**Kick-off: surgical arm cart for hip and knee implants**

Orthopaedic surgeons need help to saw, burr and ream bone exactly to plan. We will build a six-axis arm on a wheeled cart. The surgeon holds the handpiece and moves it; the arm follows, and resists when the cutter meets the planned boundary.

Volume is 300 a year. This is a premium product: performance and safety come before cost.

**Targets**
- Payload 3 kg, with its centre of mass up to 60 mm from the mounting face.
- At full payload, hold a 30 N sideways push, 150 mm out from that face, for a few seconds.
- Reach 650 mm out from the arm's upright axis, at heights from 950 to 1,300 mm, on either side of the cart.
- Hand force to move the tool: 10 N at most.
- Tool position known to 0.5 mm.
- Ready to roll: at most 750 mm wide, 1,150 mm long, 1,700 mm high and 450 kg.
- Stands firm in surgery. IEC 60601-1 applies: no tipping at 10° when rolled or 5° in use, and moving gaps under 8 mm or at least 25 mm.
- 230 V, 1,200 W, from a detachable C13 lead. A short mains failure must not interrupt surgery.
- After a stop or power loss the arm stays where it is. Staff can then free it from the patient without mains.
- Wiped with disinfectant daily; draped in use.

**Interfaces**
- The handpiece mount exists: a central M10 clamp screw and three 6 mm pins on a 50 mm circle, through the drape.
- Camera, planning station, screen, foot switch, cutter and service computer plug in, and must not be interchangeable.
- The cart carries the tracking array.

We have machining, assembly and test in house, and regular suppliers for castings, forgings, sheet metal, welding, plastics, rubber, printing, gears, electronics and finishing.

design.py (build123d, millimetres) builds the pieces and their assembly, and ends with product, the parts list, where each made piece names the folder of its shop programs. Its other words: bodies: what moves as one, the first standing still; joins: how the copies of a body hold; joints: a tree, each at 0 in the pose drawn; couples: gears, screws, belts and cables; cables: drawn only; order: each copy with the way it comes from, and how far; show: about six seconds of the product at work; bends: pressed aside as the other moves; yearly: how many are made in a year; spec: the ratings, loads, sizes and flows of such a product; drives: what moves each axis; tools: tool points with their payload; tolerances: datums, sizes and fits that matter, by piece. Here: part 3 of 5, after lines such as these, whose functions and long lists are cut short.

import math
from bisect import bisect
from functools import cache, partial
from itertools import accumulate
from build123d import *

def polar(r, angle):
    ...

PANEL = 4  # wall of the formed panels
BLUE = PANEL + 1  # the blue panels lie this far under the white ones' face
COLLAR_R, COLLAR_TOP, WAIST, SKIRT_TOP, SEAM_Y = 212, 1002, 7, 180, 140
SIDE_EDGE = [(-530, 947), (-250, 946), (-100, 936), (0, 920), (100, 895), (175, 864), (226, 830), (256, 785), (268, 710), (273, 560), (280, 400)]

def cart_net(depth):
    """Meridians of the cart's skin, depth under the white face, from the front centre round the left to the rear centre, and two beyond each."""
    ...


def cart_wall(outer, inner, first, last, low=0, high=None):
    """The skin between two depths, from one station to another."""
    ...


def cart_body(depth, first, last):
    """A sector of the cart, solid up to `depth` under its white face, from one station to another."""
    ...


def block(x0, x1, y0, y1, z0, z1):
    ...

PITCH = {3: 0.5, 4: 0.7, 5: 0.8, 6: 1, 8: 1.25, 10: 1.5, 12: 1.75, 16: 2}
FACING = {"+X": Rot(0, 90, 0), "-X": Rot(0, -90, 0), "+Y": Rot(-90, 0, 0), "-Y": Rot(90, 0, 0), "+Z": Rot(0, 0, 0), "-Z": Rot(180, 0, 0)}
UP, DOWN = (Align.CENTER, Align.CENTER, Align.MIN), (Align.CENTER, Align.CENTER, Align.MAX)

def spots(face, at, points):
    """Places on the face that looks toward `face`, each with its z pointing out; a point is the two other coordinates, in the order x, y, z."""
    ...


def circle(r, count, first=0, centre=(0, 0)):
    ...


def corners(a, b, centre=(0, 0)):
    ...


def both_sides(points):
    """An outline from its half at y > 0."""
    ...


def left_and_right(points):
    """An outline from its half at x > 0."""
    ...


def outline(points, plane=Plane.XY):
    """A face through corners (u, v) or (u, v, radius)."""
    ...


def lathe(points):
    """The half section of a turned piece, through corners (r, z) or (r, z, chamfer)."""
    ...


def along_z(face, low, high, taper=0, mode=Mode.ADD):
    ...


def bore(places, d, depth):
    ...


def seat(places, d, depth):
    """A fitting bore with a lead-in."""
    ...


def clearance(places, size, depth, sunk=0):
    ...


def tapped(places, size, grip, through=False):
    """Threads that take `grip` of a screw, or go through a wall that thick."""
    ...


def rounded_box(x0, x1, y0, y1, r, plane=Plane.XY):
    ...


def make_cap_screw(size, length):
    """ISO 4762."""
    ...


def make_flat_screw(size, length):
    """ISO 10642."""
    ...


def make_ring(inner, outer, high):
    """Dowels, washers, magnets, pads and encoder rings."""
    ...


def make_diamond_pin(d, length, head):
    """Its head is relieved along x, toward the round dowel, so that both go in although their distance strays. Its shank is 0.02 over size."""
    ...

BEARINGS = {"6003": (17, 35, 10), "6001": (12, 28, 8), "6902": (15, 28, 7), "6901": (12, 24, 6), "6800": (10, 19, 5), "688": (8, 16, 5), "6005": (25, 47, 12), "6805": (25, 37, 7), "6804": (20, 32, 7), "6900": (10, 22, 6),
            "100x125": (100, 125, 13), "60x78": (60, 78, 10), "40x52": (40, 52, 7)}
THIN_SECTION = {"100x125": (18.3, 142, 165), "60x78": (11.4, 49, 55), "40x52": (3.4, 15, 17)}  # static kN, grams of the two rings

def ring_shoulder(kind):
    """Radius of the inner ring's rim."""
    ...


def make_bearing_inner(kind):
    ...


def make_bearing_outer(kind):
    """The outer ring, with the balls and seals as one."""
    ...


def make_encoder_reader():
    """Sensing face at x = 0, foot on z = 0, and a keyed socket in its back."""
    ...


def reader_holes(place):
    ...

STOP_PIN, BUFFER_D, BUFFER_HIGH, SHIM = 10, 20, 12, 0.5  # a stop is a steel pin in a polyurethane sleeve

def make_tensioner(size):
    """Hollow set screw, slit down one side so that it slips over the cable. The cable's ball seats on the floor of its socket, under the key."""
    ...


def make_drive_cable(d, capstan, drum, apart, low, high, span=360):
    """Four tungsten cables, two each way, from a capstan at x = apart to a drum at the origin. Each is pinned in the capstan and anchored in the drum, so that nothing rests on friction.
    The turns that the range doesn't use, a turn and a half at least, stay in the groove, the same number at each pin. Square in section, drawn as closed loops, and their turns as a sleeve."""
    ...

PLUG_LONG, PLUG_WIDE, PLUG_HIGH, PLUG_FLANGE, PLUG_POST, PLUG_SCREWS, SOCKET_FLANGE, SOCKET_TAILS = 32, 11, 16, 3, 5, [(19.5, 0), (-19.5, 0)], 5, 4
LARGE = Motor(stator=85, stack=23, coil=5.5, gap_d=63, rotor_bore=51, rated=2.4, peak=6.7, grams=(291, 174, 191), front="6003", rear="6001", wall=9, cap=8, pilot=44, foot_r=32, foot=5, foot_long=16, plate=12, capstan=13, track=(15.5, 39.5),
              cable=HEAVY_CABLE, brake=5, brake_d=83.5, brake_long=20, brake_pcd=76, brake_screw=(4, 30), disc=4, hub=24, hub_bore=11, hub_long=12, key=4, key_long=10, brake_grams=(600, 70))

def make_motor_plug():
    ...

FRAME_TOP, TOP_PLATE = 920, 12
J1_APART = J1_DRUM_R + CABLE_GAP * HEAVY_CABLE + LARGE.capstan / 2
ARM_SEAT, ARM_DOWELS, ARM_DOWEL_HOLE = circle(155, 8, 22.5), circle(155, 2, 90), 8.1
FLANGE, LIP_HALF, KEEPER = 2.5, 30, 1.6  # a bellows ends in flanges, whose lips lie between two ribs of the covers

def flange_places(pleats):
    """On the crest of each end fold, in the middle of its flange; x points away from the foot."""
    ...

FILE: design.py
def bellows_body(pleats, deep, half, corner, flat, wall):
    """Folds across the elbow, every second one smaller; with wall, the room in them, open at the foot and at both ends."""
    wires = []
    for k, (foot, crest) in enumerate(pleats):
        up, root = Vector(*crest) - Vector(*foot), k % 2 == 0 < k < len(pleats) - 1
        low, less = (wall + root * deep * (Vector(*a) - Vector(*b)).cross(up.normalized()).length for a, b in zip(pleats[k], pleats[k - 1]))
        plane = Plane((*foot, 0), (0, 0, 1), Vector(0, 0, 1).cross(up))
        side = [(half - low, -wall), *((half - low - (less - low) * f * 0.9, (up.length - corner) * f) for f in (0.25, 0.5, 0.75)), (half - less, up.length - less, corner - less)]
        ridge = flat and 0 < k < len(pleats) - 1 and root == bool(wall)
        wires += [Pos((Vector(*foot) - Vector(*pleats[k - 1][0])).normalized() * s) * outline(left_and_right(side), plane).outer_wire() for s in ((-flat / 2, flat / 2) if ridge else (0,))]
    if wall:
        first, last = ((place * Pos(0, way * (FLANGE + 1), 0)).position - place.position for place, way in zip(flange_places(pleats), (1, -1)))
        wires = [Pos(first) * wires[0], *wires, Pos(last) * wires[-1]]
    return Solid.make_loft(wires, ruled=True)


def bellows_skin(pleats, deep, half, corner, flat, lip):
    """The folds and both flanges, solid."""
    with BuildPart() as skin:
        add(bellows_body(pleats, deep, half, corner, flat, 0))
        for place, fold in zip(flange_places(pleats), (pleats[0], pleats[-1])):
            side = [(-math.dist(*fold), half + 1), (1, half + 1, corner + 1), (1, LIP_HALF), (lip, LIP_HALF, 3)]
            extrude(place * outline(both_sides(side), Plane.XZ), FLANGE / 2, both=True)
    return skin.part


def make_bellows(pleats, deep, half, corner, flat, wall, lip):
    with BuildPart() as bellows:
        add(bellows_skin(pleats, deep, half, corner, flat, lip))
        add(bellows_body(pleats, deep, half, corner, flat, wall), mode=Mode.SUBTRACT)
    return bellows.part


# ---------------------------------------------------------------- base and frame
BASE_LOW, BASE_TOP, BASE_INSET = 138, 188, 16
PLAN = [(288, 0, 900), (272, 226, 135), (0, 272, 1200), (-594, 272, 110), (-609, 0, 1200)]
POST, POST_WALL, POST_X, POST_Y, FOOT = 50, 4, (40, -440), 175, 10
POST_LOW, POST_TOP = BASE_TOP + FOOT, FRAME_TOP - TOP_PLATE
POST_IN, POST_OUT, FRAME_FRONT, FRAME_REAR = POST_Y - POST / 2, POST_Y + POST / 2, POST_X[0] + POST / 2, POST_X[1] - POST / 2
FOOT_SCREWS, FRAME_EARTH = (85, -5, -395, -485), (-485, -20)
BAR_WIDE, BAR, SHELF_Z, SHELF, SIDE_RAIL_Z = 40, 8, (430, 590), 3, 800
SIDE_RAIL_ENDS = POST_X[1] - 12, POST_X[0] + 12
SHELF_SCREWS, OVER_RAIL = [(x, y) for x in POST_X for y in (125, -125)], [(0, 55), (0, -55)]
STUB, STUB_WALL, STUB_Z, CARRIER_X, CARRIER = 30, 3, (330, 690), 205, 10
CARRIER_FACE = CARRIER_X + CARRIER
CASTORS, CASTOR_STEM = [(185, 190), (185, -190), (-430, 228), (-430, -228)], 25
LIFTS, LIFT_R, LIFT_SCREWS, PUMP, PUMP_SCREWS = [(150, 0), (-280, 185), (-280, -185)], 27, corners(32, 32), (-400, 0), corners(70, 42)
TRANSFORMER, TRANSFORMER_SCREWS, BATTERY, BATTERY_SCREWS = (-70, 0), corners(95, 95), (-320, 0), corners(97, 110)
SKIRT_LOW, SKIRT_SCREWS = 84, [(90, 80), (90, -80), (-120, 200), (-120, -200), (-520, 110), (-520, -110)]
CLEAT_WIDE, CLEAT_DEEP, CLEAT_HIGH, CLEAT_SCREW = 30, 55, 30, 38
PIN_LONG, PIN_PROUD, EYES = 12, 5, [(150, 120), (150, -120), (-535, 40), (-535, -40)]  # the pins that the cleats drop onto; M16 for lifting eyes, from either face
SIDE_CLEATS, REAR_CLEAT = (22, 26, 30), 47  # meridians, counted from the front
HANDLE_Y, HANDLE_D, HANDLE_WALL, HANDLE_REAR, HANDLE_END, HANDLE_BEND, HANDLE_FOOT = 185, 20, 2, -560, -350, 60, 4
HANDLE_Z, HANDLE_FOOT_X, HANDLE_SCREWS = FRAME_TOP + HANDLE_FOOT + HANDLE_D / 2, -378, corners(18, 23)
DECK_UNDER, DECK_SCREWS, LID = 962 - BLUE - PANEL, corners(70, 125, (-350, 0)), 3
PANEL_X, PANEL_SHEET, PANEL_SCREWS = -479, 2, [(y, z) for y in (165, -165) for z in (550, 830)]
SCOOP_Z, SCOOP_R, SCOOP_HALF, SCOOP_CORNER, SCOOP_RIM, SCOOP_DRAFT, SCOOP_GAP = 512, 152, 121, 36, 7, 7, 10  # the hollow in the rear panel's top runs up into the recess
SIDE_LOCK_X, REAR_LOCK_X, REAR_LOCKS = -514, PANEL_X - SCOOP_GAP - PANEL - 0.1, [(70, SCOOP_Z), (-70, SCOOP_Z)]  # the heads of the screws that keep the white panels down
RIB_Z, RIB_THICK, RIB_SCREWS = (400, 730), 12, (55, 105)
KNOBS, POST_MOUNT, WELL_SCREWS = [(108, 811), (-108, 811)], (0, 868), [(0, 400), (0, 790)]
SLOT_HALF_WIDE, SLOT_LOW, SLOT_TOP = 28, 330, 896


def cart_plan(inset):
    with BuildSketch() as plan:
        add(outline(both_sides(PLAN)))
        offset(amount=-inset)
    return plan.face()

def cleat_place(k, side=1, high=False):
    """On the base or the side rail, against the white panel's inside at meridian k; its x points out."""
    a, p, b = (Vector(*tuple(cart_net(PANEL)[2 + k + i][20 * high])[:2]) for i in (-1, 0, 1))
    first, second = (p - a).normalized(), (b - p).normalized()
    along = (first * (b - p).length + second * (p - a).length).normalized()
    sag = (second - first).length / ((p - a).length + (b - p).length) * CLEAT_WIDE ** 2 / 4 + 0.03
    return Pos(p.X, side * p.Y, SIDE_RAIL_Z if high else BASE_TOP) * Rot(0, 0, side * math.degrees(math.atan2(-along.X, along.Y))) * Pos(-sag, 0, 0)


def front_cleats():
    return [FRONT_AXIS * Rot(0, 0, angle) * Pos(FRONT_R - PANEL - 0.15, 0, BASE_TOP) for angle in (3.5, -3.5)]


def side_cleats(side, high=False):
    return [cleat_place(k, side, high) for k in SIDE_CLEATS]


def rear_cleats():
    return [cleat_place(REAR_CLEAT, s) for s in (1, -1)]


def cleat_holes(cleats, z=0):
    return [c * Pos(-CLEAT_SCREW, 0, z) for c in cleats]


def shifted(points, *centres):
    return [(x + a, y + b) for a, b in centres for x, y in points]


def make_base_plate():
    with BuildPart() as base:
        along_z(cart_plan(BASE_INSET), BASE_LOW, BASE_TOP)
        tapped(spots("+Z", BASE_TOP, [(x, s * POST_Y) for x in FOOT_SCREWS for s in (1, -1)]), 10, 15)
        tapped(spots("+Z", BASE_TOP, shifted(TRANSFORMER_SCREWS, TRANSFORMER) + shifted(BATTERY_SCREWS, BATTERY)), 8, 12)
        tapped(spots("-Z", BASE_LOW, shifted(LIFT_SCREWS, *LIFTS) + shifted(PUMP_SCREWS, PUMP)), 8, 12)
        bore(spots("+Z", BASE_TOP, LIFTS), 2 * LIFT_R + 8, BASE_TOP - BASE_LOW)
        tapped(spots("-Z", BASE_LOW, CASTORS), 16, CASTOR_STEM)
        tapped(spots("-Z", BASE_LOW, SKIRT_SCREWS), 5, 8)
        tapped(spots("+Z", BASE_TOP, EYES), 16, BASE_TOP - BASE_LOW, through=True)
        tapped(cleat_holes(front_cleats()), 6, 10)
        bore(cleat_holes(side_cleats(1) + side_cleats(-1) + rear_cleats()), 6, PIN_LONG - PIN_PROUD)
    return base.part


def make_frame_foot():
    with BuildPart() as foot:
        along_z(rounded_box(FOOT_SCREWS[-1] - 16, FOOT_SCREWS[0] + 16, -31, 31, 8), 0, FOOT)
        clearance(spots("+Z", FOOT, [(x, 0) for x in (*FOOT_SCREWS, *POST_X)]), 10, FOOT)  # those under the posts vent them
        tapped(spots("+Z", FOOT, [FRAME_EARTH]), 5, FOOT, through=True)
    return foot.part


def box_tube(side, wall, length):
    along_z(rounded_box(-side / 2, side / 2, -side / 2, side / 2, 1.5 * wall), 0, length)
    along_z(rounded_box(wall - side / 2, side / 2 - wall, wall - side / 2, side / 2 - wall, 0.5 * wall), 0, length, mode=Mode.SUBTRACT)


def make_frame_post(rear=False):
    with BuildPart() as post:
        box_tube(POST, POST_WALL, POST_TOP - POST_LOW)
        if rear:
            tapped(spots("-X", -POST / 2, [(y - math.copysign(POST_Y, y), z - POST_LOW) for y, z in PANEL_SCREWS]), 5, POST_WALL, through=True)
    return post.part


def make_frame_stub():
    with BuildPart() as stub:
        box_tube(STUB, STUB_WALL, CARRIER_X - FRAME_FRONT)
        bore(spots("-Y", -STUB / 2, [(0, 70)]), 3.5, STUB_WALL)  # vent
    return stub.part


def make_shelf_rail():
    with BuildPart() as rail:
        add(block(-BAR_WIDE / 2, BAR_WIDE / 2, -POST_IN, POST_IN, -BAR, 0))
        tapped(spots("+Z", 0, [(0, y) for _, y in SHELF_SCREWS[:2]]), 5, BAR, through=True)
        bore(spots("+Z", 0, OVER_RAIL), 11, BAR)  # for the screws' heads of the unit that stands over it
    return rail.part


def make_side_rail():
    """The left one; turned over, it is the right."""
    with BuildPart() as rail:
        add(block(*SIDE_RAIL_ENDS, POST_OUT, POST_OUT + BAR_WIDE, -BAR / 2, BAR / 2))
        bore(cleat_holes(side_cleats(1, True), BAR / 2 - SIDE_RAIL_Z), 6, BAR)
    return rail.part


def make_frame_top():
    with BuildPart() as top:
        along_z(outline(both_sides([(178, 76, 120), (104, 152, 60), (64, 202, 8), (0, 208, 60), (-300, 208, 60), (-330, 222, 60), (FRAME_REAR - 8, 222, 20)])), POST_TOP, FRAME_TOP)
        face = lambda points: spots("+Z", FRAME_TOP, points)
        bore(face([(0, 0)]), 180, TOP_PLATE)
        bore(face([(-J1_APART, 0)]), 2 * LARGE.r + 5, TOP_PLATE)
        tapped(face(ARM_SEAT), 10, TOP_PLATE, through=True)
        bore(face(ARM_DOWELS), 8, 7)  # blind, so that no pin can drop onto the electrics
        tapped(face(shifted(HANDLE_SCREWS, (HANDLE_FOOT_X, HANDLE_Y), (HANDLE_FOOT_X, -HANDLE_Y))), 6, TOP_PLATE, through=True)
        tapped(face(DECK_SCREWS), 4, TOP_PLATE, through=True)
    return top.part


def make_front_carrier():
    side = Plane.YZ.offset(CARRIER_X)
    with BuildPart() as carrier:
        extrude(outline(left_and_right([(186, STUB_Z[0] - 22, 8), (186, STUB_Z[1] + 22, 8), (130, STUB_Z[1] + 22, 10), (130, 832, 15), (40, 832, 10), (40, 890, 15)]), side), CARRIER, dir=(1, 0, 0))
        for s in (1, -1):
            extrude(rounded_box(*sorted((s * 40, s * 140)), 435, 680, 25, side), CARRIER, dir=(1, 0, 0), mode=Mode.SUBTRACT)
        face = lambda points: spots("+X", CARRIER_FACE, points)
        clearance(face([(s * y, z) for s in (1, -1) for y in RIB_SCREWS for z in RIB_Z]), 5, CARRIER)
        tapped(face([*KNOBS, POST_MOUNT]), 10, CARRIER, through=True)
        tapped(face(WELL_SCREWS), 4, CARRIER, through=True)
    return carrier.part


# What stands on the shelves: shelf, middle, length, width, height, tapped holes in its base, and their thread.
AMPLIFIERS = [(34 * k - 172, 72) for k in range(6)]
UNITS = {"Computer": (0, [(-310, 0)], 200, 260, 110, corners(80, 110), 4), "Cutter controller": (0, [(-90, 0)], 180, 260, 100, corners(70, 110), 4),
         "Motor supply": (1, [(-320, 72)], 225, 124, 41, corners(75, 25), 4), "Logic supply": (1, [(-350, -75)], 159, 97, 30, corners(58.5, 38.5), 3),
         "Contactor": (1, [(-238, -75)], 58, 72, 77, [(0, 28), (0, -28)], 4), "Safety relay": (1, [(-183, -75)], 45, 99, 114, [(0, 40), (0, -40)], 4),
         "Servo amplifier": (1, AMPLIFIERS, 30, 130, 80, [(0, 55), (0, -55)], 4), "Shunt regulator": (1, [(POST_X[0], 0)], 30, 130, 80, OVER_RAIL, 4),
         "Release battery": (0, [(POST_X[0], 0)], 36, 170, 80, OVER_RAIL, 4)}
BOARD_AT, BOARD_LONG, BOARD_WIDE, BOARD_THICK, BOARD_CORNER, BOARD_HOLE, BOARD_LIFT = (-65, -75), 160, 100, 1.6, 3, 3.2, 10
BOARD_SCREWS = corners(BOARD_LONG / 2 - 5, BOARD_WIDE / 2 - 5) + [(6, BOARD_WIDE / 2 - 5), (6, 5 - BOARD_WIDE / 2)]


def make_shelf(level):
    with BuildPart() as shelf:
        along_z(rounded_box(POST_X[1] - 15, POST_X[0] + 15, -145, 145, 8), 0, SHELF)
        clearance(spots("+Z", SHELF, SHELF_SCREWS), 5, SHELF)
        for on, centres, _, _, _, holes, size in UNITS.values():
            if on == level:
                clearance(spots("+Z", SHELF, shifted(holes, *centres)), size, SHELF)
        if level:
            clearance(spots("+Z", SHELF, shifted(BOARD_SCREWS, BOARD_AT)), 3, SHELF)
    return shelf.part


def make_stop_board():
    with BuildPart() as board:
        along_z(rounded_box(-BOARD_LONG / 2, BOARD_LONG / 2, -BOARD_WIDE / 2, BOARD_WIDE / 2, BOARD_CORNER), 0, BOARD_THICK)
        bore(spots("+Z", BOARD_THICK, BOARD_SCREWS), BOARD_HOLE, BOARD_THICK)
    return board.part


def make_unit(name):
    """A vented case, with a step for its terminals along its +x edge."""
    _, _, long, wide, high, holes, size = UNITS[name]
    with BuildPart() as case:
        along_z(rounded_box(-long / 2, long / 2, -wide / 2, wide / 2, 2), 0, high)
        add(block(long / 2 - 17, long / 2, 4 - wide / 2, wide / 2 - 4, high - 12, high), mode=Mode.SUBTRACT)
        for y in range(10, int(wide) - 9, 13):
            add(block(long / 2 - 14, long / 2 - 3, y - wide / 2 - 4, y - wide / 2 + 4, high - 12, high - 4))
            add(block(4 - long / 2, long / 2 - 21, y - wide / 2 - 2, y - wide / 2 + 2, high - 1.5, high), mode=Mode.SUBTRACT)
        bore(spots("-Z", 0, holes), size, 6)
    return case.part


def make_transformer():
    with BuildPart() as transformer:
        along_z(rounded_box(-112, 112, -112, 112, 12), 0, 4)
        revolve(lathe([(0, 4), (110, 4), (110, 125, 12), (0, 125)]), Axis.Z)
        add(block(-15, 15, -60, 60, 125, 143))
        clearance(spots("+Z", 4, TRANSFORMER_SCREWS), 8, 4)
    return transformer.part


def make_battery_unit():
    with BuildPart() as unit:
        along_z(rounded_box(-108, 108, -135, 135, 6), 0, 4)
        along_z(rounded_box(-85, 85, -135, 135, 6), 4, 205)
        for z in range(30, 190, 16):
            add(block(-60, 60, -135, -133, z, z + 6), mode=Mode.SUBTRACT)
        clearance(spots("+Z", 4, BATTERY_SCREWS), 8, 4)
    return unit.part


# ---------------------------------------------------------------- castors and lift
WHEEL_R, WHEEL_IN, WHEEL_OUT, TRAIL, AXLE_D = 62.5, 12, 36, 28, 12


def make_castor_stem():
    with BuildPart() as stem:
        revolve(lathe([(0, 100), (7, 100), (7, 129), (8, 129), (8, BASE_LOW + CASTOR_STEM, 1.2), (0, BASE_LOW + CASTOR_STEM)]), Axis.Z)
        along_z(outline(circle(15.6, 6)), 129, BASE_LOW)
    return stem.part


def make_castor_body():
    """Between the two wheels, which trail toward -x."""
    with BuildPart() as body:
        extrude(outline([(-TRAIL - 52, 25, 36), (-TRAIL + 48, 25, 36), (20, 128.95, 4), (-TRAIL - 52, 120, 46)], Plane.XZ), WHEEL_IN - 1, both=True)
        with Locations((-TRAIL, 0, WHEEL_R)):
            Cylinder(AXLE_D / 2, 2 * WHEEL_OUT - 12, rotation=(90, 0, 0))
            with Locations((0, WHEEL_OUT - 7.5, 0), (0, 7.5 - WHEEL_OUT, 0)):
                Cylinder(9, 3, rotation=(90, 0, 0))
        bore([Pos(0, 0, 130)], 14.1, 30.05)
    return body.part


def make_castor_wheel():
    with BuildPart() as wheel:
        revolve(lathe([(AXLE_D / 2 + 0.05, WHEEL_IN - 0.9), (10, WHEEL_IN - 0.9), (10, WHEEL_IN), (51, WHEEL_IN), (51, WHEEL_OUT, 1.5), (25, WHEEL_OUT + 2.5), (0, WHEEL_OUT + 3), (0, WHEEL_OUT - 5.9), (9.5, WHEEL_OUT - 5.9), (9.5, WHEEL_OUT - 9.1),
                       (AXLE_D / 2 + 0.05, WHEEL_OUT - 9.1)]), Axis.Z)
    return wheel.part


def make_castor_tyre():
    with BuildPart() as tyre:
        revolve(outline([(51, WHEEL_IN), (WHEEL_R, WHEEL_IN, 6), (WHEEL_R, WHEEL_OUT - 1, 6), (51, WHEEL_OUT - 1)], Plane.XZ), Axis.Z)
    return tyre.part


LIFT_LOW, LIFT_TOP, LIFT_STROKE, FOOT_LOW = 74, 176, 60, 54  # the cylinders stand up into the base


def make_lift_cylinder():
    with BuildPart() as cylinder:
        along_z(rounded_box(-41, 41, -41, 41, 8), BASE_LOW - 8, BASE_LOW)
        revolve(lathe([(12.55, LIFT_LOW), (LIFT_R, LIFT_LOW, 2), (LIFT_R, LIFT_TOP + 10, 2), (0, LIFT_TOP + 10), (0, LIFT_TOP), (12.55, LIFT_TOP)]), Axis.Z)
        bore([Pos(0, 0, LIFT_TOP)], 25.1, LIFT_TOP - LIFT_LOW)
        clearance(spots("+Z", BASE_LOW, LIFT_SCREWS), 8, 8)
    return cylinder.part


def make_lift_ram():
    with BuildPart() as ram:
        revolve(lathe([(0, FOOT_LOW + 18), (12.5, FOOT_LOW + 18, 0.5), (12.5, LIFT_TOP, 1), (0, LIFT_TOP)]), Axis.Z)
        bore([Pos(0, 0, FOOT_LOW + 18) * FACING["-Z"]], 10, 20)
    return ram.part


def make_lift_foot():
    with BuildPart() as foot:
        revolve(lathe([(0, FOOT_LOW + 3), (30, FOOT_LOW + 3, 0.5), (30, FOOT_LOW + 9), (12, FOOT_LOW + 18), (3.8, FOOT_LOW + 18), (3.8, FOOT_LOW + 21), (5, FOOT_LOW + 21), (5, FOOT_LOW + 34, 0.9), (0, FOOT_LOW + 34)]), Axis.Z)
    return foot.part


PEDAL_PIVOT, PEDAL_END = (-100, 0, 118), -250  # from the pump's middle


def make_lift_pump():
    with BuildPart() as pump:
        along_z(rounded_box(-80, 80, -52, 52, 8), BASE_LOW - 8, BASE_LOW)
        along_z(rounded_box(-112, 80, -32, 32, 6), 96, BASE_LOW - 8)
        add(block(-112, -84, -6.1, 6.1, 96, BASE_LOW - 8), mode=Mode.SUBTRACT)
        with Locations(PEDAL_PIVOT):
            Cylinder(4, 20, rotation=(90, 0, 0))
        clearance(spots("+Z", BASE_LOW, PUMP_SCREWS), 8, 8)
    return pump.part


def make_lift_pedal():
    x, _, z = PEDAL_PIVOT
    with BuildPart() as pedal:
        extrude(outline([(x + 10, z + 10, 9), (x + 10, z - 10, 9), (PEDAL_END + 8, z - 8), (PEDAL_END + 8, z + 4)], Plane.XZ), 6, both=True)
        along_z(rounded_box(PEDAL_END, PEDAL_END + 42, -45, 45, 12), z, z + 8)
        with Locations(PEDAL_PIVOT):
            Cylinder(4.05, 12, rotation=(90, 0, 0), mode=Mode.SUBTRACT)
    return pedal.part


# ---------------------------------------------------------------- formed panels, and what holds them
SKIRT_INSET, SKIRT_DRAFT, SKIRT_ROUND, ARCH_R, ARCH_TOP, HOOD_LOW, DECK_LOW = 2, 5, 16, 106, 131, 222, 905
WINDOW, BALL_STUD, HANDLE_NOTCH = (222, 762), (183, 812), (-452, 917)  # in the side panels
POCKET_FLOOR, POCKET_BOSS, POCKET_STUD, STUD_PLATE = 180, 241, (218, 776), 2
FRONT_EDGE = [(SEAM_Y, SKIRT_TOP), (SEAM_Y, 430), (133, 430), (124, 291, 48), (0, 286, 900)]  # the lower front panel
FRONT_R, FRONT_X = 980, 285.8
FRONT_AXIS = Pos(FRONT_X - FRONT_R, 0, 0)
HOOD_WINDOW = [(182, 716, 14), (240, 716, 14), (240, 832, 12), (210, 832, 14), (182, 792, 20)]  # for the side panels' pockets


def skirt_body(wall):
    with BuildPart() as tub:
        extrude(Pos(0, 0, SKIRT_TOP + 10) * cart_plan(SKIRT_INSET - 1 + wall), SKIRT_TOP + 10 - SKIRT_LOW - wall, dir=(0, 0, -1), taper=SKIRT_DRAFT)
        fillet(tub.edges().group_by(Axis.Z)[0], SKIRT_ROUND - wall)
    return tub.part


def skirt_openings():
    """Outlines that are routed from below, and the height that each reaches."""
    ring = lambda x, y, r: rounded_box(x - r, x + r, y - r, y + r, r)
    return [*((ring(x, y, ARCH_R), ARCH_TOP) for x, y in CASTORS), *((ring(x, y, 34), SKIRT_LOW + 12) for x, y in LIFTS), (rounded_box(-680, PUMP[0] + 85, -55, 55, 10), ARCH_TOP), (rounded_box(255, 310, -8.5, 8.5, 8.5), 128)]


def make_skirt():
    with BuildPart() as skirt:
        add(skirt_body(0) & block(-700, 400, -400, 400, 0, SKIRT_TOP - 2))
        add(skirt_body(PANEL), mode=Mode.SUBTRACT)
        for face, top in skirt_openings():
            along_z(face, 0, top, mode=Mode.SUBTRACT)
        clearance(spots("-Z", SKIRT_LOW, SKIRT_SCREWS), 5, PANEL)
    return skirt.part


def oblong(x, z, wide, high, plane):
    return rounded_box(x - wide / 2, x + wide / 2, z - high / 2, z + high / 2, wide / 2, plane)


def handle_notch():
    return rounded_box(-750, HANDLE_NOTCH[0], HANDLE_NOTCH[1], 1000, 14, Plane.XZ)


def side_outline():
    """The side panel, seen from the side."""
    with BuildSketch(Plane.XZ) as side:
        with BuildLine():
            Spline(*SIDE_EDGE)
            Polyline(SIDE_EDGE[-1], (SIDE_EDGE[-1][0], SKIRT_TOP), (-700, SKIRT_TOP), (-700, SIDE_EDGE[0][1]), SIDE_EDGE[0])
        make_face()
        add(oblong(*WINDOW, 34, 70, Plane.XY), mode=Mode.SUBTRACT)
        with Locations(BALL_STUD):
            Circle(10.5, mode=Mode.SUBTRACT)
    return side.sketch.face()


@cache
def make_side_panel():
    with BuildPart() as panel:
        add(cart_wall(0, PANEL, 1, 16, 0, 36))
        extrude(Pos(0, SEAM_Y, 0) * side_outline(), 200, dir=(0, 1, 0), mode=Mode.INTERSECT)
        extrude(handle_notch(), 300, dir=(0, 1, 0), mode=Mode.SUBTRACT)
        clearance(spots("-X", SIDE_LOCK_X, PANEL_SCREWS[:2]), 5, PANEL + 1)
    return panel.part


def deck_notches():
    return [rounded_box(-560, -478, y - 13, y + 13, 13) for y in (HANDLE_Y, -HANDLE_Y)]


def make_deck():
    with BuildPart() as deck:
        add(cart_wall(BLUE, BLUE + PANEL, 6, 28, 19) & block(-700, -0.5, -400, 400, DECK_LOW, COLLAR_TOP))
        for notch in deck_notches():
            along_z(notch, DECK_LOW - 1, COLLAR_TOP, mode=Mode.SUBTRACT)
        clearance(spots("+Z", DECK_UNDER + PANEL + 1, DECK_SCREWS), 4, PANEL + 2)
    return deck.part


def make_deck_lid():
    with BuildPart() as lid:
        along_z(rounded_box(-438, -255, -145, 145, 14), 0, LID)
        clearance(spots("+Z", LID, DECK_SCREWS), 4, LID)
        with Locations(*spots("+Z", LID, DECK_SCREWS)):
            Cone(2.25, 4.6, 2.35, align=DOWN, mode=Mode.SUBTRACT)
    return lid.part


def hood_openings():
    return [oblong(0, (SLOT_LOW + SLOT_TOP) / 2, 2 * SLOT_HALF_WIDE, SLOT_TOP - SLOT_LOW, Plane.YZ), *(oblong(y, z, 26, 26, Plane.YZ) for y, z in KNOBS),
            *(outline([(s * y, z, r) for y, z, r in HOOD_WINDOW], Plane.YZ) for s in (1, -1))]


def make_hood():
    with BuildPart() as hood:
        add(cart_wall(BLUE, BLUE + PANEL, -8, 8) & block(0.5, 400, -400, 400, HOOD_LOW, COLLAR_TOP))
        for opening in hood_openings():
            extrude(opening, 300, dir=(1, 0, 0), mode=Mode.SUBTRACT)
    return hood.part


def front_outline(ahead=0):
    """On a plane that touches the panel, or lies ahead of it; its edges point at the axis that it is rolled about."""
    return outline(left_and_right([(y * (1 + ahead / FRONT_R), *rest) for y, *rest in FRONT_EDGE]), Plane.YZ.offset(FRONT_X + ahead))


def make_front_panel():
    with BuildPart() as panel:
        loft([front_outline(-20), front_outline(5)], ruled=True)
        with Locations(FRONT_AXIS * Rot(0, 0, 180)):
            Cylinder(FRONT_R, 500, align=UP, mode=Mode.INTERSECT)
            Cylinder(FRONT_R - PANEL, 500, align=UP, mode=Mode.SUBTRACT)
    return panel.part


def scoop(wall=0):
    """A wheel that is sunk into the rear bulge, grown by wall."""
    r, half, lean = SCOOP_R + wall, SCOOP_HALF + wall, math.tan(math.radians(SCOOP_DRAFT))
    section = outline(both_sides([(0, half + SCOOP_R * lean), (r, half - wall * lean, SCOOP_CORNER + wall)]))
    return Pos(PANEL_X - SCOOP_GAP - PANEL - SCOOP_R, 0, SCOOP_Z) * Rot(0, -20, 0) * Solid.revolve(section, 130, Axis.Y)


@cache
def scooped(wall):
    """The cart's rear, solid, with the scoop's rim rounded."""
    with BuildPart() as rear:
        add(cart_body(wall, 12, 22))
        add(scoop(wall), mode=Mode.SUBTRACT)
        split(bisect_by=Plane.XY.offset(SCOOP_Z + 25), keep=Keep.BOTTOM)
        skin = rear.faces().filter_by(GeomType.BSPLINE).sort_by(Axis.X)[0]
        hollow = rear.faces().filter_by(lambda face: face.geom_type in (GeomType.CYLINDER, GeomType.CONE, GeomType.TORUS))
        fillet([edge for edge in hollow.edges() if edge in skin.edges()], SCOOP_RIM - wall)
    return rear.part


def make_rear_panel():
    with BuildPart() as panel:
        add(scooped(0) & block(-700, -440, 1 - SEAM_Y, SEAM_Y - 1, SKIRT_TOP, SCOOP_Z + 8))
        add(scooped(PANEL), mode=Mode.SUBTRACT)
        clearance(spots("-X", REAR_LOCK_X - 1, REAR_LOCKS), 5, PANEL + 2)
    return panel.part


def make_panel_cleat():
    with BuildPart() as cleat:
        add(block(-CLEAT_DEEP, 0, -CLEAT_WIDE / 2, CLEAT_WIDE / 2, 0, CLEAT_HIGH))
        clearance(cleat_holes([Pos()], CLEAT_HIGH), 6, CLEAT_HIGH)
    return cleat.part


def make_hood_rib():
    """Follows the hood's inside, on its left; turned over, it fits the right."""
    edge = [tuple(cart_net(BLUE + PANEL)[2 + k][0] - Vector(0.08, 0, 0))[:2] for k in (2, 4, 6)]
    with BuildPart() as rib:
        with BuildSketch():
            with BuildLine():
                ThreePointArc(*edge)
                Polyline(edge[2], (CARRIER_FACE, edge[2][1]), (CARRIER_FACE, edge[0][1]), edge[0])
            make_face()
        extrude(amount=RIB_THICK / 2, both=True)
        tapped(spots("-X", CARRIER_FACE, [(y, 0) for y in RIB_SCREWS]), 5, 10)
    return rib.part


WELL_SHEET, WELL_HALF, WELL_HOLE = 1.5, 31, 11
WELL_SIDE = [(CARRIER_FACE, SLOT_LOW - 12), (273, SLOT_LOW - 12, 6), (273, 818, 100), (233, 886, 4), (CARRIER_FACE, 886)]


def make_post_well():
    """The dark channel behind the hood's slot."""
    section = lambda inset: outline([(CARRIER_FACE + inset, WELL_HALF - inset, 2 * WELL_SHEET - inset), (290, WELL_HALF - inset), (290, inset - WELL_HALF), (CARRIER_FACE + inset, inset - WELL_HALF, 2 * WELL_SHEET - inset)])
    with BuildPart() as well:
        along_z(section(0), 300, 900)
        along_z(section(WELL_SHEET), 300, 900, mode=Mode.SUBTRACT)
        extrude(outline(WELL_SIDE, Plane.XZ), 50, both=True, mode=Mode.INTERSECT)
        clearance(spots("+X", CARRIER_FACE + WELL_SHEET, WELL_SCREWS), 4, WELL_SHEET)
        bore(spots("+X", CARRIER_FACE + WELL_SHEET, [POST_MOUNT]), WELL_HOLE, WELL_SHEET)
    return well.part


@cache
def make_side_pocket():
    """Behind the side panel's window, with the seats of its two ball studs."""
    with BuildPart() as pocket:
        extrude(outline([(200, 722, 21), (244, 722, 21), (244, 790, 20), (198, 826, 14), (169, 826, 12), (169, 798, 10), (200, 772, 10)], Plane.XZ.offset(-POCKET_FLOOR)), 66, dir=(0, 1, 0))
        add(cart_wall(PANEL + 13, 65, 2, 6, 15, 31), mode=Mode.SUBTRACT)
        extrude(oblong(*WINDOW, 39, 75, Plane.XZ.offset(2.5 - POCKET_FLOOR)), 62, dir=(0, 1, 0))
        with Locations(*spots("+Y", POCKET_FLOOR - 1, [POCKET_STUD])):
            Cylinder(8, 11, align=DOWN)
        add(cart_wall(-45, PANEL + 0.1, 2, 6, 15, 31), mode=Mode.SUBTRACT)
        extrude(oblong(*WINDOW, 34, 70, Plane.XZ.offset(-POCKET_FLOOR)), 80, dir=(0, 1, 0), mode=Mode.SUBTRACT)
        with Locations(*spots("+Y", POCKET_BOSS, [BALL_STUD])):
            Cylinder(10, 18, align=DOWN)
        bore(spots("+Y", POCKET_BOSS, [BALL_STUD]) + spots("+Y", POCKET_FLOOR, [POCKET_STUD]), 8, 13)
    return pocket.part


def make_ball_stud():
    with BuildPart() as stud:
        revolve(lathe([(0, -10), (3, -10, 0.6), (3, 0), (4, 0), (4, 12), (0, 12)]), Axis.Z)
        along_z(outline(circle(8, 6)), 0, 4)
        with Locations((0, 0, 16)):
            Sphere(9.5)
    return stud.part


def make_stud_plate():
    with BuildPart() as plate:
        along_z(rounded_box(-12.5, 12.5, -12.5, 12.5, 2), 0, STUD_PLATE)
        clearance([Pos(0, 0, STUD_PLATE)], 6, STUD_PLATE)
    return plate.part


# ---------------------------------------------------------------- handle, knobs and array post
def handle_path():
    return outline([(HANDLE_END, -HANDLE_Y), (HANDLE_END, HANDLE_Y), (HANDLE_REAR, HANDLE_Y, HANDLE_BEND), (HANDLE_REAR, -HANDLE_Y, HANDLE_BEND)]).edges().sort_by(Axis.X)[:-1]


def make_handle():
    with BuildPart() as handle:
        with BuildSketch(Plane((HANDLE_END, HANDLE_Y, 0), z_dir=(-1, 0, 0))):
            Circle(HANDLE_D / 2)
            Circle(HANDLE_D / 2 - HANDLE_WALL, mode=Mode.SUBTRACT)
        sweep(path=Wire(handle_path()))
    return handle.part


def make_ring_lug():
    with BuildPart() as lug:
        along_z(outline([(-5, -5, 5), (5, -5, 5), (5, 5, 3), (2, 7), (2, 15), (-2, 15), (-2, 7), (-5, 5, 3)]), 0, 1)
        bore(spots("+Z", 1, [(0, 0)]), 5.3, 1)
    return lug.part


def make_handle_foot():
    with BuildPart() as foot:
        along_z(rounded_box(-28, 28, -33, 33, 8), 0, HANDLE_FOOT)
        clearance(spots("+Z", HANDLE_FOOT, HANDLE_SCREWS), 6, HANDLE_FOOT)
    return foot.part


KNOB_SOCKET = 66


def make_knob_socket():
    """Screwed into the carrier, and tapped for a knob."""
    with BuildPart() as socket:
        revolve(lathe([(0, -12), (5, -12, 0.9), (5, -3), (3.8, -3), (3.8, 0), (12, 0, 0.5), (12, KNOB_SOCKET, 1), (0, KNOB_SOCKET)]), Axis.Z)
        tapped([Pos(0, 0, KNOB_SOCKET)], 10, 12)
        bore(spots("+X", 12, [(0, 12)]), 5.5, 24)  # for a tommy bar
    return socket.part


def make_lobed_knob(reach=34):
    with BuildPart() as knob:
        revolve(lathe([(0, -12), (5, -12, 0.8), (5, 0), (10, 0), (10, 14), (0, 14)]), Axis.Z)
        star = [p for a in (30, 150, 270) for p in ((*polar(reach, a - 8), 4), (*polar(reach, a + 8), 4), (*polar(11, a + 60), 14))]
        along_z(outline(star), 14, 28)
        fillet(knob.edges().group_by(Axis.Z)[-1], 3)
    return knob.part


# The array post is a bought jointed arm, locked by one knob. Each link lies along z from its joint. Its ball lies in the hood's channel: with the array's adapter pulled off,
# the knee straight and the knob turned to the front, it hangs plumb in there, from the ball down to 350.
POST_BALL, POST_LINK, POST_LEAN, POST_KNEE, POST_CUP, ADAPTER, ADAPTER_PIN, POST_TIP = 45, 255, 12, -19, 55, 105, 12, 42
ARRAY_LOWER = Pos(CARRIER_FACE + WELL_SHEET + POST_BALL, *POST_MOUNT) * Rot(0, POST_LEAN, 0)
ARRAY_UPPER = ARRAY_LOWER * Pos(0, 0, POST_LINK) * Rot(0, POST_KNEE, 0)
ARRAY_END = ARRAY_UPPER * Pos(0, 0, POST_LINK + 8)


def make_array_ball():
    with BuildPart() as ball:
        revolve(lathe([(0, -12), (5, -12, 0.8), (5, 0), (23, 0), (23, 12, 3), (9, 16), (5, 22), (5, POST_BALL - 5), (0, POST_BALL - 5)]), Axis.Z)
        with Locations((0, 0, POST_BALL)):
            Sphere(10)
    return ball.part


def make_array_cup():
    """Round the ball, slotted for its neck. The lower link swivels in it."""
    with BuildPart() as cup:
        revolve(lathe([(0, -15), (15, -15, 4), (15, POST_CUP, 4), (7.05, POST_CUP), (7.05, 28), (9.05, 28), (9.05, 22), (0, 22)]), Axis.Z)
        Sphere(10.05, mode=Mode.SUBTRACT)
        extrude(outline([(-30, 5.2), (30, 5.2), (30, -30), (-30, -30)], Plane.XZ), 5.5, both=True, mode=Mode.SUBTRACT)
    return cup.part


def post_hub(z, side):
    with Locations(*spots("+Y" if side > 0 else "-Y", 0.05 * side, [(0, z)])):
        Cylinder(21, 17, align=UP)


def make_array_lower_link():
    with BuildPart() as link:
        revolve(lathe([(0, 22.05), (9, 22.05), (9, 27.95), (7, 27.95), (7, POST_LINK - 22), (0, POST_LINK - 22)]), Axis.Z)
        add(block(-6, 6, 0.05, 9, POST_LINK - 40, POST_LINK - 15))
        post_hub(POST_LINK, 1)
        with Locations((0, 0, POST_LINK)):
            Cylinder(5, 34, rotation=(90, 0, 0))
    return link.part


def make_array_upper_link():
    with BuildPart() as link:
        revolve(lathe([(0, 22), (7, 22), (7, POST_LINK - 42), (12, POST_LINK - 42, 3), (12, POST_LINK + 8, 2), (0, POST_LINK + 8)]), Axis.Z)
        add(block(-6, 6, -9, -0.05, 15, 40))
        post_hub(0, -1)
        along_z(rounded_box(-5.05, 5.05, -5.05, 5.05, 1.5), POST_LINK + 7 - ADAPTER_PIN, POST_LINK + 8, mode=Mode.SUBTRACT)
        Cylinder(5.05, 40, rotation=(90, 0, 0), mode=Mode.SUBTRACT)
    return link.part


def make_array_adapter():
    """Its square pin sticks in the post's end; the marker array goes on its angled tip."""
    with BuildPart() as adapter:
        along_z(rounded_box(-5, 5, -5, 5, 1.5), -ADAPTER_PIN, 0)
        revolve(lathe([(0, 0), (9, 0, 1), (13, ADAPTER - 35), (13, ADAPTER - 5, 4), (0, ADAPTER - 5)]), Axis.Z)
        with Locations(Pos(0, 0, ADAPTER - 12) * Rot(0, POST_TIP, 0)):
            Cylinder(5, 30, align=UP)
            with Locations((0, 0, 28)):
                Box(9, 20, 40, align=UP)
    return adapter.part


def make_array_knob():
    with BuildPart() as knob:
        Cylinder(14, 14, align=UP)
        star = [p for a in (30, 150, 270) for p in ((*polar(36, a - 8), 4), (*polar(36, a + 8), 4), (*polar(13, a + 60), 14))]
        along_z(outline(star), 14, 30)
        fillet(knob.edges().group_by(Axis.Z)[-1], 3)
    return knob.part


# ---------------------------------------------------------------- connector panel; its z looks out of the cart, its x is the cart's -y
CONNECTORS = Plane((PANEL_X, 0, 0), (0, -1, 0), (-1, 0, 0)).location
RECESS_HALF, RECESS_DEEP, RECESS_LOW, RECESS_TOP, CONNECTORS_TOP = 178, 27, 503, 900, 918  # its sides are bent out to the white panels
FAN_SIDE, FAN_BORE, GUARD_R = 92, 88, 64
FAN_AT, FAN_SCREWS, STOP_AT, INLET_AT, INLET_SCREWS, EARTH_AT = (0, 718), corners(41.25, 41.25), (0, 618), (-85, 558), [(20, 0), (-20, 0)], (-25, 550)
# Each socket has its place, its number of contacts, the angle between its two keyways, and its rating, so that no plug fits another's socket.
SOCKETS = {"Camera": ((-32, 868), 10, 60, "24 V 2 A and data"), "Planning station": ((-32, 816), 8, 90, "screened, for Ethernet"), "Screen": ((32, 816), 19, 120, "screened pairs for digital video"),
           "Cutter": ((32, 868), 12, 150, "four of them 250 V 7 A"), "Foot switch": ((85, 640), 4, 40, "24 V 1 A"), "Service": ((85, 560), 6, 180, "screened, for USB")}
SOCKET_AT, SOCKET_FLAT = {name: row[0] for name, row in SOCKETS.items()}, 9.2
BUTTONS = {"Power button": (-112, 720), "Reset button": (112, 720), "Release button": (-112, 795)}
INTAKE = [(x, z) for x in (-95, -75, -55) for z in (640,)] + [(x, 555) for x in (15, 30, 45)]


def make_connector_panel():
    with BuildPart() as panel:
        flat = RECESS_HALF - 2 * PANEL_SHEET
        along_z(outline(left_and_right([(flat, RECESS_LOW), (flat, CONNECTORS_TOP, 6)])), -PANEL_SHEET, 0)
        wall = [(flat - 1, -PANEL_SHEET), (RECESS_HALF, -PANEL_SHEET, 2 * PANEL_SHEET), (RECESS_HALF, RECESS_DEEP), (RECESS_HALF - PANEL_SHEET, RECESS_DEEP), (RECESS_HALF - PANEL_SHEET, 0, PANEL_SHEET), (flat - 1, 0)]
        for s in (1, -1):
            extrude(outline([(s * x, *rest) for x, *rest in wall], Plane.XZ.offset(-RECESS_LOW)), RECESS_TOP - RECESS_LOW, dir=(0, 1, 0))
        face = lambda points: spots("+Z", 0, points)
        clearance(face(PANEL_SCREWS + REAR_LOCKS + [EARTH_AT]), 5, PANEL_SHEET)
        bore(face([FAN_AT]), FAN_BORE, PANEL_SHEET)
        clearance(face(shifted(FAN_SCREWS, FAN_AT)), 4, PANEL_SHEET)
        bore(face([STOP_AT]), 22.3, PANEL_SHEET)  # IEC 60947-5-1
        with BuildSketch(*(Pos(*at) for at in SOCKET_AT.values())):
            Circle(20.3 / 2)
            split(bisect_by=Plane.YZ.offset(SOCKET_FLAT + 0.15), keep=Keep.BOTTOM)
        extrude(amount=-PANEL_SHEET, mode=Mode.SUBTRACT)
        bore(face(BUTTONS.values()), 19.2, PANEL_SHEET)
        along_z(Pos(*INLET_AT) * rounded_box(-13.75, 13.75, -23.75, 23.75, 1), -PANEL_SHEET, 0, mode=Mode.SUBTRACT)  # IEC 60320 C14, with switch and fuse
        clearance(face(shifted(INLET_SCREWS, INLET_AT)), 3, PANEL_SHEET)
        for x, z in INTAKE:
            along_z(oblong(x, z, 4, 46, Plane.XY), -PANEL_SHEET, 0, mode=Mode.SUBTRACT)
    return panel.part


def make_fan_frame():
    with BuildPart() as frame:
        along_z(rounded_box(-FAN_SIDE / 2, FAN_SIDE / 2, -FAN_SIDE / 2, FAN_SIDE / 2, 5), -25, 0)
        bore([Pos()], FAN_BORE, 25)
        Cylinder(21, 3.4, align=DOWN)
        with PolarLocations(32, 4, 45):
            Box(28, 5, 3.4, align=DOWN)
        Cylinder(4, 15, align=DOWN)
        clearance(spots("+Z", 0, FAN_SCREWS), 4, 25)
    return frame.part


def make_fan_rotor():
    with BuildPart() as rotor:
        revolve(lathe([(4.05, -3.5), (21, -3.5), (21, -24, 2), (0, -24), (0, -15.05), (4.05, -15.05)]), Axis.Z)
        with Locations(*(Rot(0, 0, 360 * k / 7) * Pos(30, 0, -14) * Rot(35, 0, 0) for k in range(7))):
            Box(24, 18, 1.4)
    return rotor.part


def make_fan_guard():
    with BuildPart() as guard:
        revolve(lathe([(0, 6), (FAN_BORE / 2, 6), (FAN_BORE / 2, 0), (GUARD_R, 0), (GUARD_R, 9, 1), (0, 9)]), Axis.Z)
        for y in range(-35, 36, 7):
            along_z(oblong(y, 0, 4.5, 2 * math.sqrt((FAN_BORE / 2 - 1) ** 2 - y * y) - 4, Plane.XY), 5, 9, mode=Mode.SUBTRACT)
        clearance(spots("+Z", 9, FAN_SCREWS), 4, 9, sunk=4.5)
    return guard.part


def make_stop_button_body():
    with BuildPart() as body:
        revolve(lathe([(0, -13), (11, -13), (11, 1), (14.75, 1), (14.75, 12, 1), (9.2, 12), (9.2, 5), (0, 5)]), Axis.Z)
    return body.part


def make_stop_button_head():
    with BuildPart() as head:
        revolve(outline([(0, 11), (9.15, 11), (9.15, 21), (20, 21, 1.5), (20, 40, 9.5), (0, 40)], Plane.XZ), Axis.Z)
    return head.part


def make_stop_contacts():
    with BuildPart() as contacts:
        along_z(rounded_box(-14.75, 14.75, -14.75, 14.75, 2), -19, -13)
        for x in (-14.85, -4.85, 5.15):
            add(block(x, x + 9.7, -19, 19, -46, -19))
    return contacts.part


BUTTON_TRAVEL = 2.5


def make_push_button_body():
    with BuildPart() as body:
        revolve(lathe([(0, -30), (8.5, -30), (8.5, -16), (9.5, -16), (9.5, 0), (11, 0), (11, 2, 0.8), (7.35, 2), (7.35, -0.6 - BUTTON_TRAVEL), (0, -0.6 - BUTTON_TRAVEL)]), Axis.Z)
        with Locations(*spots("-Z", -30, [(x, 0) for x in (-4.75, 0, 4.75)])):
            Box(0.5, 2.8, 7, align=UP)
    return body.part


def make_push_button_cap():
    with BuildPart() as cap:
        revolve(lathe([(0, -0.5), (7.25, -0.5), (7.25, 2.3, 0.25), (0, 2.3)]), Axis.Z)
    return cap.part


def make_push_button_nut():
    """As sold, for a panel 2 thick."""
    with BuildPart() as nut:
        along_z(outline(circle(22 / math.sqrt(3), 6)), -5, -2)
        bore([Pos(0, 0, -2)], 19.08, 3)
    return nut.part


def make_nut(size, across, high):
    with BuildPart() as nut:
        along_z(outline(circle(across / math.sqrt(3), 6)), 0, high)
        bore([Pos(0, 0, high)], size, high)
    return nut.part

def make_round_socket(contacts, key):
    with BuildPart() as socket:
        revolve(lathe([(0, -14), (10, -14, 0.6), (10, 0), (12.5, 0), (12.5, 2.5), (10, 2.5), (10, 9, 0.5), (8, 9), (8, 2), (0, 2)]), Axis.Z)
        add(block(SOCKET_FLAT, 11, -11, 11, -14, 0), mode=Mode.SUBTRACT)
        inner = contacts // 3 * (contacts > 10)
        bore(spots("+Z", 2, circle(5.5, contacts - inner) + circle(2.6, inner)), 1.2, 5)
        for angle, wide in ((90, 1.2), (90 + key, 0.8)):
            along_z(Rot(0, 0, angle) * rounded_box(6, 9.2, -wide, wide, 0.3), 2.5, 9, mode=Mode.SUBTRACT)
    return socket.part


def make_mains_inlet():
    with BuildPart() as inlet:
        along_z(outline(both_sides([(27, 3, 3), (15.5, 12), (15.5, 25.75, 2), (-15.5, 25.75, 2), (-15.5, 12), (-27, 3, 3)])), 0, 3)
        add(block(-13.2, 13.2, -23.2, 23.2, -24, 0))
        along_z(outline([(-12, -22), (12, -22), (12, -10), (7.5, -5.5), (-7.5, -5.5), (-12, -10)]), -14, 3, mode=Mode.SUBTRACT)
        for x, y in ((-7, -15.5), (7, -15.5), (0, -11.5)):
            add(block(x - 1, x + 1, y - 2, y + 2, -14, -1))
            add(block(x - 0.4, x + 0.4, y - 2.4, y + 2.4, -32, -24))
        extrude(outline([(7, 3), (21, 3), (21, 7), (14, 4.5), (7, 4.5)], Plane.YZ), 9, both=True)
        clearance(spots("+Z", 3, INLET_SCREWS), 3, 3)
    return inlet.part


# ---------------------------------------------------------------- parts list
PIECES, SHAPES, PLACES, BODIES, JOINS, ORDER = {}, {}, {}, {"cart": []}, [], []
ALUMINIUM, STEEL, STAINLESS, CAPSTAN_STEEL = "aluminium 6061-T6", "mild steel S235", "stainless steel 303", "stainless steel 420"
CONTACTS = "4 contacts of 20 A and 12 of 2 A"
MAINS_HOUSING = "ABS V0"  # the panels round the 230 V units
WHITE, NAVY, GREY, FRAME_PAINT = "#e6e5de plastic", "#1f4a80 plastic", "#2c2d30 plastic", "dark grey paint"


def made(name, shape, material, finish="aluminium", **more):
    PIECES[name], SHAPES[name] = {"folder": name.lower().replace(" ", "_"), "material": material, "finish": finish, **more}, shape
    return name


def bought(name, shape, sold_as, material=None, finish=None, grams=None, **more):
    PIECES[name], SHAPES[name] = {"bought": sold_as, **{k: v for k, v in dict(material=material, finish=finish, grams=grams).items() if v}, **more}, shape
    return name


def thread(male, d, low, high, at=(0, 0), pitch=None):
    return {"male": male, "d": d, "pitch": pitch or PITCH[d], "from": [*at, low], "to": [*at, high]}


def xyz(place, *point):
    return [round(v, 3) for v in (place * Pos(*point)).position]


def heading(place, *way):
    return [round(v, 6) for v in ((place * Pos(*way)).position - place.position).normalized()]


def copy(name, body, *places):
    known = PLACES.setdefault(name, [])
    names = [f"{name}-{len(known) + k + 1}" for k in range(len(places))]
    known.extend(places)
    BODIES.setdefault(body, []).extend(names)
    return names


def copies(name):
    shape = SHAPES[name]()
    return [shape.moved(place) for place in PLACES[name]]


def join(how, one, others):
    JOINS.extend([one, other, how] for other in ([others] if isinstance(others, str) else others))


class Bench:
    """Steps of assembly in a link's frame: the main line, or a group that is built aside."""

    def __init__(self, name, body, frame=Pos()):
        self.name, self.body, self.frame, self.steps = name, body, frame, [] if name else ORDER

    def on(self, body, frame):
        self.body, self.frame = body, frame

    def put(self, names, way, travel=300, at=Pos()):
        """way: a direction in `at`, or a list of moves out of place."""
        place = self.frame * at
        if isinstance(way, list):
            self.steps.append({"put": names, "path": [[round(v * Vector(move).length, 3) for v in heading(place, *Vector(move))] for move in way]})
        else:
            self.steps.append({"put": names, "from": heading(place, *way), "travel": travel} if self.steps else {"put": names})

    def fit(self, name, at=Pos(), way=(0, 0, 1), travel=300, body=None):
        one = copy(name, body or self.body, self.frame * at)
        self.put(one, way, travel, at)
        return one[0]

    def fit_all(self, name, places, travel=300, way=(0, 0, 1), body=None):
        """Copies that go in along their own z, those that are parallel in one step."""
        names, sets = copy(name, body or self.body, *(self.frame * p for p in places)), {}
        for one, place in zip(names, places):
            sets.setdefault(tuple(round(v, 3) + 0.0 for v in heading(place, *way)), (place, []))[1].append(one)
        for place, together in sets.values():
            self.put(together, way, travel, place)
        return names

    def unit(self, parts, at=Pos(), way=(0, 0, 1), travel=300):
        """The parts (name, body) of one bought unit."""
        names = [copy(name, body, self.frame * at)[0] for name, body in parts]
        self.put(names, way, travel, at)
        return names

    def screws(self, size, length, places, sunk=0, body=None, then=None):
        """then: the rest of the way out of a closed room, in the bench's frame."""
        name = bought(f"Screw M{size}x{length}", partial(make_cap_screw, size, length), f"ISO4762 M{size}x{length}")
        if not then:
            return self.fit_all(name, [p * Pos(0, 0, -sunk) for p in places], length + 6, body=body)
        self.put(copy(name, self.body, *(self.frame * p for p in places)), [Vector(heading(places[0], *Z_OUT)) * (length + 2), *then])

    def flat_screws(self, size, length, places):
        self.fit_all(bought(f"Flat screw M{size}x{length}", partial(make_flat_screw, size, length), f"ISO10642 M{size}x{length}"), [p * Pos(0, 0, -0.1) for p in places], length + 9)

    def nuts(self, size, places):
        across, high = {3: (5.5, 2.4), 4: (7, 3.2), 5: (8, 4.7), 6: (10, 5.2)}[size]
        return self.fit_all(bought(f"Nut M{size}", partial(make_nut, size, across, high), f"ISO4032 M{size}"), places, 15)

    def dowels(self, d, length, places, into, hard=False):
        """Each stands on its place, and is pressed in from above: m6 in a reamed hole, both drawn at their nominal size."""
        sold = (f"hardened dowel pin {d} m6 x {length}, steel, ISO 8734", "hardened steel", "steel") if hard else (f"ISO2338 {d}x{length}",)
        join("press", into, names := self.fit_all(bought(f"{'Hardened dowel' if hard else 'Dowel'} {d}x{length}", partial(make_ring, 0, d, length), *sold), places, length + 6))
        return names

    def striker(self, d, length, at, into):
        """The pin that meets the buffers. It is p6, 0.02 over size, as only its fit holds it."""
        name = bought(f"Hardened dowel {d}x{length}", partial(make_ring, 0, d + 0.02, length), f"hardened and ground dowel pin {d} p6 x {length}, steel", "hardened steel", "steel")
        join("press", into, self.fit(name, at, travel=length + 6))

    def locate(self, d, length, head, places, into, hard=False):
        """A round dowel and a diamond pin, which stand out by head."""
        first, second = places
        toward = (second.inverse() * first).position
        self.dowels(d, length, [first], into, hard)
        name = bought(f"Diamond pin {d}x{length}", partial(make_diamond_pin, d, length, head), f"ground diamond locating pin {d} x {length}, press-fit shank p6, head h6, {head} long", "hardened steel", "steel")
        join("press", into, self.fit(name, second * Rot(0, 0, math.degrees(math.atan2(toward.Y, toward.X))), travel=length + 6))

    def bearing(self, kind, at, moving, way=1):
        sizes, (load, *grams) = "%d x %d x %d" % BEARINGS[kind], THIN_SECTION.get(kind, (0, 0, 0))
        sold = (f"thin section bearing {sizes}, radial, {load} kN", "bearing steel", "steel") if load else (f"BEARING {kind}", None, None)
        rings = [bought(f"Bearing {kind} {ring}", partial(shape, kind), *sold, g) for ring, shape, g in zip(("inner", "outer"), (make_bearing_inner, make_bearing_outer), grams)]
        return self.unit(list(zip(rings, (moving, self.body))), at, (0, 0, way), 200)

    def reader(self, at, way=(0, 0, 1)):
        one = self.fit(bought("Encoder reader", make_encoder_reader, "absolute ring encoder readhead, 20 bit, 5 V 0.15 A, with a locking socket", "aluminium", "black", 9), at, way, 60)
        self.screws(3, 10, [p * Pos(0, 0, 8) for p in reader_holes(at)], 3.2)
        return one

    def scale_ring(self, inner, outer, high, at, seat, way=1, body=None):
        name = bought(f"Encoder ring {outer}", partial(make_ring, inner, outer, high), f"absolute encoder ring {inner} x {outer} x {high}, 20 bit", "stainless steel", "steel")
        join("glue", seat, self.fit(name, at, (0, 0, way), 200, body))

    def buffers(self, places, wall, into):
        name = bought("Stop buffer", partial(make_ring, STOP_PIN, BUFFER_D, BUFFER_HIGH), f"polyurethane sleeve {STOP_PIN} x {BUFFER_D} x {BUFFER_HIGH}, 90 Shore A", "rubber", "black rubber")
        for pin, sleeve in zip(self.dowels(STOP_PIN, wall + BUFFER_HIGH, [p * Pos(0, 0, -wall) for p in places], into), self.fit_all(name, places, 20)):
            join("glue", pin, sleeve)

    def bush(self, inner, outer, at, into, body=None):
        """Keeps the harness off the edge of a turning bore."""
        name = bought(f"Cable bush {outer}", partial(make_ring, inner, outer + 0.04, 10), f"ribbed cable bush {inner} x {outer} x 10", "PA6", "black plastic")
        join("press", into, self.fit(name, at, Z_IN, 30, body))

    def tension(self, anchors, at=Pos(), body=None):
        """After winding; drawn with a third of the take-up used."""
        size = anchors.size
        name = bought(f"Cable tensioner M{size}", partial(make_tensioner, size), f"slit hollow tensioning screw M{size} x {size + 2}, hexagon socket", "stainless steel", "steel", threads=[thread(True, size, 0, -size - 2)])
        self.fit_all(name, [at * p * Pos(0, 0, -4 * size / 3) for p in anchors.mouths], 4 * size + 4, body=body)

    def shim(self, kind, at, way, body):
        """Between a clamp and the inner ring that slides."""
        inner, outer = BEARINGS[kind][0], math.floor(2 * ring_shoulder(kind))
        self.fit(bought(f"Shim {inner}", partial(make_ring, inner + 0.1, outer, SHIM), f"ground shim ring {inner} x {outer} x {SHIM}, from a set in steps of 0.01", "spring steel", "steel"), at, (0, 0, way), 100, body)

    def plug(self, axis):
        at, body = self.frame.inverse() * MOTORS[axis]["place"] * MOTORS[axis]["m"].plug_at, MOTORS[axis]["on"]
        self.fit(bought("Motor plug", make_motor_plug, f"keyed rectangular plug, metal hood with top and side entries, {CONTACTS}", "aluminium", "nickel", 14), at, travel=20, body=body)
        self.screws(3, 6, [at * Pos(*p, PLUG_FLANGE) for p in PLUG_SCREWS], body=body)

    def wind(self, name, at, d, *sizes):
        bought(name, partial(make_drive_cable, d, *sizes), f"tungsten cable {d} mm, 7 x 49, four lengths, each with a swaged ball and a swaged cross pin", "tungsten", "steel", flexible=True)
        self.steps.append({"put": copy(name, self.body, self.frame * at), "in_place": "wound"})

    def done(self):
        ORDER.append({"group": self.name, "steps": self.steps})
        return ["@" + self.name]
